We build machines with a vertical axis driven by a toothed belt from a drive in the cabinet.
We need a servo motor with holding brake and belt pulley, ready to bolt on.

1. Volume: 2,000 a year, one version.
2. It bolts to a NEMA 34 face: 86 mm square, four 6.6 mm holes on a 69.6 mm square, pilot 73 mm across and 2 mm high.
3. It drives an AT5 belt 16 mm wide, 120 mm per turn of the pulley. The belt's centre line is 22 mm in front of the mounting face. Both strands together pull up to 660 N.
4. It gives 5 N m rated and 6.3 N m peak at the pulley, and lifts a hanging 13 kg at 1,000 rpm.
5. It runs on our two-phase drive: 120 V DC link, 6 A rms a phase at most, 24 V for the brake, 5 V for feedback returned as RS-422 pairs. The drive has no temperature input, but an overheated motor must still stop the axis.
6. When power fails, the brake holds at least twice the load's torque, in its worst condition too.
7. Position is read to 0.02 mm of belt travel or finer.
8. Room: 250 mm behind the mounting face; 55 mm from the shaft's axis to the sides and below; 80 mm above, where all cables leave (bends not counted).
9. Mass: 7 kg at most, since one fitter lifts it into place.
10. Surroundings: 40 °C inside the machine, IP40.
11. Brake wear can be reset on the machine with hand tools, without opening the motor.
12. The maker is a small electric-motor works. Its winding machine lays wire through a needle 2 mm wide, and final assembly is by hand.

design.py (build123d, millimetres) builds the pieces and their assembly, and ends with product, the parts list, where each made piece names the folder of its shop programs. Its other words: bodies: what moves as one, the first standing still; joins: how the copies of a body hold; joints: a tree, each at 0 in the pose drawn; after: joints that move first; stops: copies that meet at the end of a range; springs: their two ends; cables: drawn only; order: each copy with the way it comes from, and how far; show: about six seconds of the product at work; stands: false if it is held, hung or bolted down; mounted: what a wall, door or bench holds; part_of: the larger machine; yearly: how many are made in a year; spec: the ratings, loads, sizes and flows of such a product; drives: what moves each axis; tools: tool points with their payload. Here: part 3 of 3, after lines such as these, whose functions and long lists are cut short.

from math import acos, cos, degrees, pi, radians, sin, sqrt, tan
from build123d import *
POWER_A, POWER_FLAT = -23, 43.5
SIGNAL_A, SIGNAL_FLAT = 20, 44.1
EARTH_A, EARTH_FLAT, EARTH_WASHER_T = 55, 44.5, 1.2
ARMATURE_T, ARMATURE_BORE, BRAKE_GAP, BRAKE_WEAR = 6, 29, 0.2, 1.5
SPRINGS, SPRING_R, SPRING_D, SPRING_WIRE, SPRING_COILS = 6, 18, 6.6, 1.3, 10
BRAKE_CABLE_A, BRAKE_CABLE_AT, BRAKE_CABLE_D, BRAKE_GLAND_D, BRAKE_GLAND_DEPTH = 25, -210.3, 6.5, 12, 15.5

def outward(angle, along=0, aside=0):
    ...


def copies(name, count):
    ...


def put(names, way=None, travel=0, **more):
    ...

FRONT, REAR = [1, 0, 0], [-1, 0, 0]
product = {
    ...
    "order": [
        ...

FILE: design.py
        {"group": "encoder board", "steps": [put("Encoder board-1"), put(["Photo sensor-1", "Signal socket-1"], REAR, 6)]},
        {"group": "gland ring", "steps": [
            put("Gland ring-1"), put("Dowel-4", REAR, 8),
            put(["Power gland-1", "Power gland nut-1", "Power gland seal-1"], outward(POWER_A), 12),
            put(["Signal gland-1", "Signal gland nut-1", "Signal gland seal-1"], outward(SIGNAL_A), 12),
            put("Toothed washer-1", outward(EARTH_A), 5), put("Earth screw-1", outward(EARTH_A), 12)]},
        {"group": "counter plate", "steps": [put("Counter plate-1"), put("Shaft seal-1", FRONT, 5)]},
        # The three bushes draw the armature down on the springs, and the brake is then one captive unit.
        {"group": "brake", "steps": [
            put("Magnet body-1"), put("Brake coil-1", FRONT, 22),
            put("Cable saddle-1", outward(BRAKE_CABLE_A), 15), put("Brake gland-1", outward(BRAKE_CABLE_A), 15),
            put("Potting resin-1", in_place="poured"), put("Sealing cap-1", REAR, 10),
            put(copies("Brake spring", SPRINGS), FRONT, 22), put("Armature-1", FRONT, 5), put(copies("Spacer bush", 3), FRONT, 16),
            put(copies("Gap screw", 3), REAR, 40)]},
        put("Front bell-1"),
        put("Dowel-2", REAR, 8),
        put(["Front bearing inner-1", "Front bearing outer-1"], REAR, 30),
        put("Bore circlip-1", REAR, 20),
        put("@rotor", REAR, 70),
        put("Bearing circlip-1", FRONT, 42),
        # The magnets pull sideways: the shaft stands between centres, and a slide carries the stator down on its rim.
        put("@stator", REAR, 190),
        put("@rear bell", REAR, 100),
        put(copies("Tie screw", 4), FRONT, 125),
        put("Phase plug-1", REAR, 30),
        put("@encoder board", REAR, 65),
        put("@code wheel", REAR, 76),
        put("Hub set screw-1", outward(0), 45),
        put("Encoder cover-1", REAR, 60),
        put(copies("Board screw", 3), REAR, 15),
        put("@gland ring", REAR, 60),
        put(copies("Ring screw", 4), REAR, 40),
        # Through the ring's open rear the leads' free ends are threaded out of the glands, and the rest is laid round the cover.
        put("Signal plug-1", REAR, 35),
        put("Earth lug-1", REAR, 12), put("Lock washer-4", REAR, 12), put("Earth lug screw-1", REAR, 18),
        put("@counter plate", REAR, 28),
        put("Hub circlip-1", REAR, 25),
        put("Brake key-1", outward(0), 45),
        put("Brake hub-1", REAR, 22),
        put("Hub circlip-2", REAR, 6),
        put(["Disc carrier-1", *copies("Brake lining", 2)], REAR, 22),
        put("@brake", REAR, 25),
        put(copies("Lock washer", 3), REAR, 5),
        put(copies("Brake screw", 3), REAR, 55),  # tightened once the gap screws are set to a feeler in the gap
        put("Dust band-1", in_place="opened"),  # stretched by a tenth over the brake's gland, with the cable drawn through it
        put("Pulley key-1", outward(0), 10),
        put("Pulley-1", FRONT, 38),
        put("Pulley set screw-1", outward(0), 40),
    ],
    "show": [
        {"move": {"release": BRAKE_GAP}, "seconds": 0.4},
        {"move": {"float": BRAKE_GAP / 2}, "seconds": 0.2},
        {"move": {"shaft": 720}, "seconds": 2.4},
        {"move": {"shaft": 0}, "seconds": 2.4},
        {"move": {"float": 0}, "seconds": 0.2},
        {"move": {"release": 0}, "seconds": 0.4},
    ],
    "stands": False,
    "mounted": ["Front bell-1"],
    "part_of": "vertical belt axis of a machine",
    "spec": {
        "grams": 5900,
        "mates": [["Front bell-1", "NEMA 34"]],
        "volts": 120,
        "ip": 40,
        "loads": [{"joint": "shaft", "newton_metres": 6.3}, {"on": "Pulley-1", "newtons": 660, "way": [0, 0, -1]}],  # both strands of the tensioned belt
    },
}
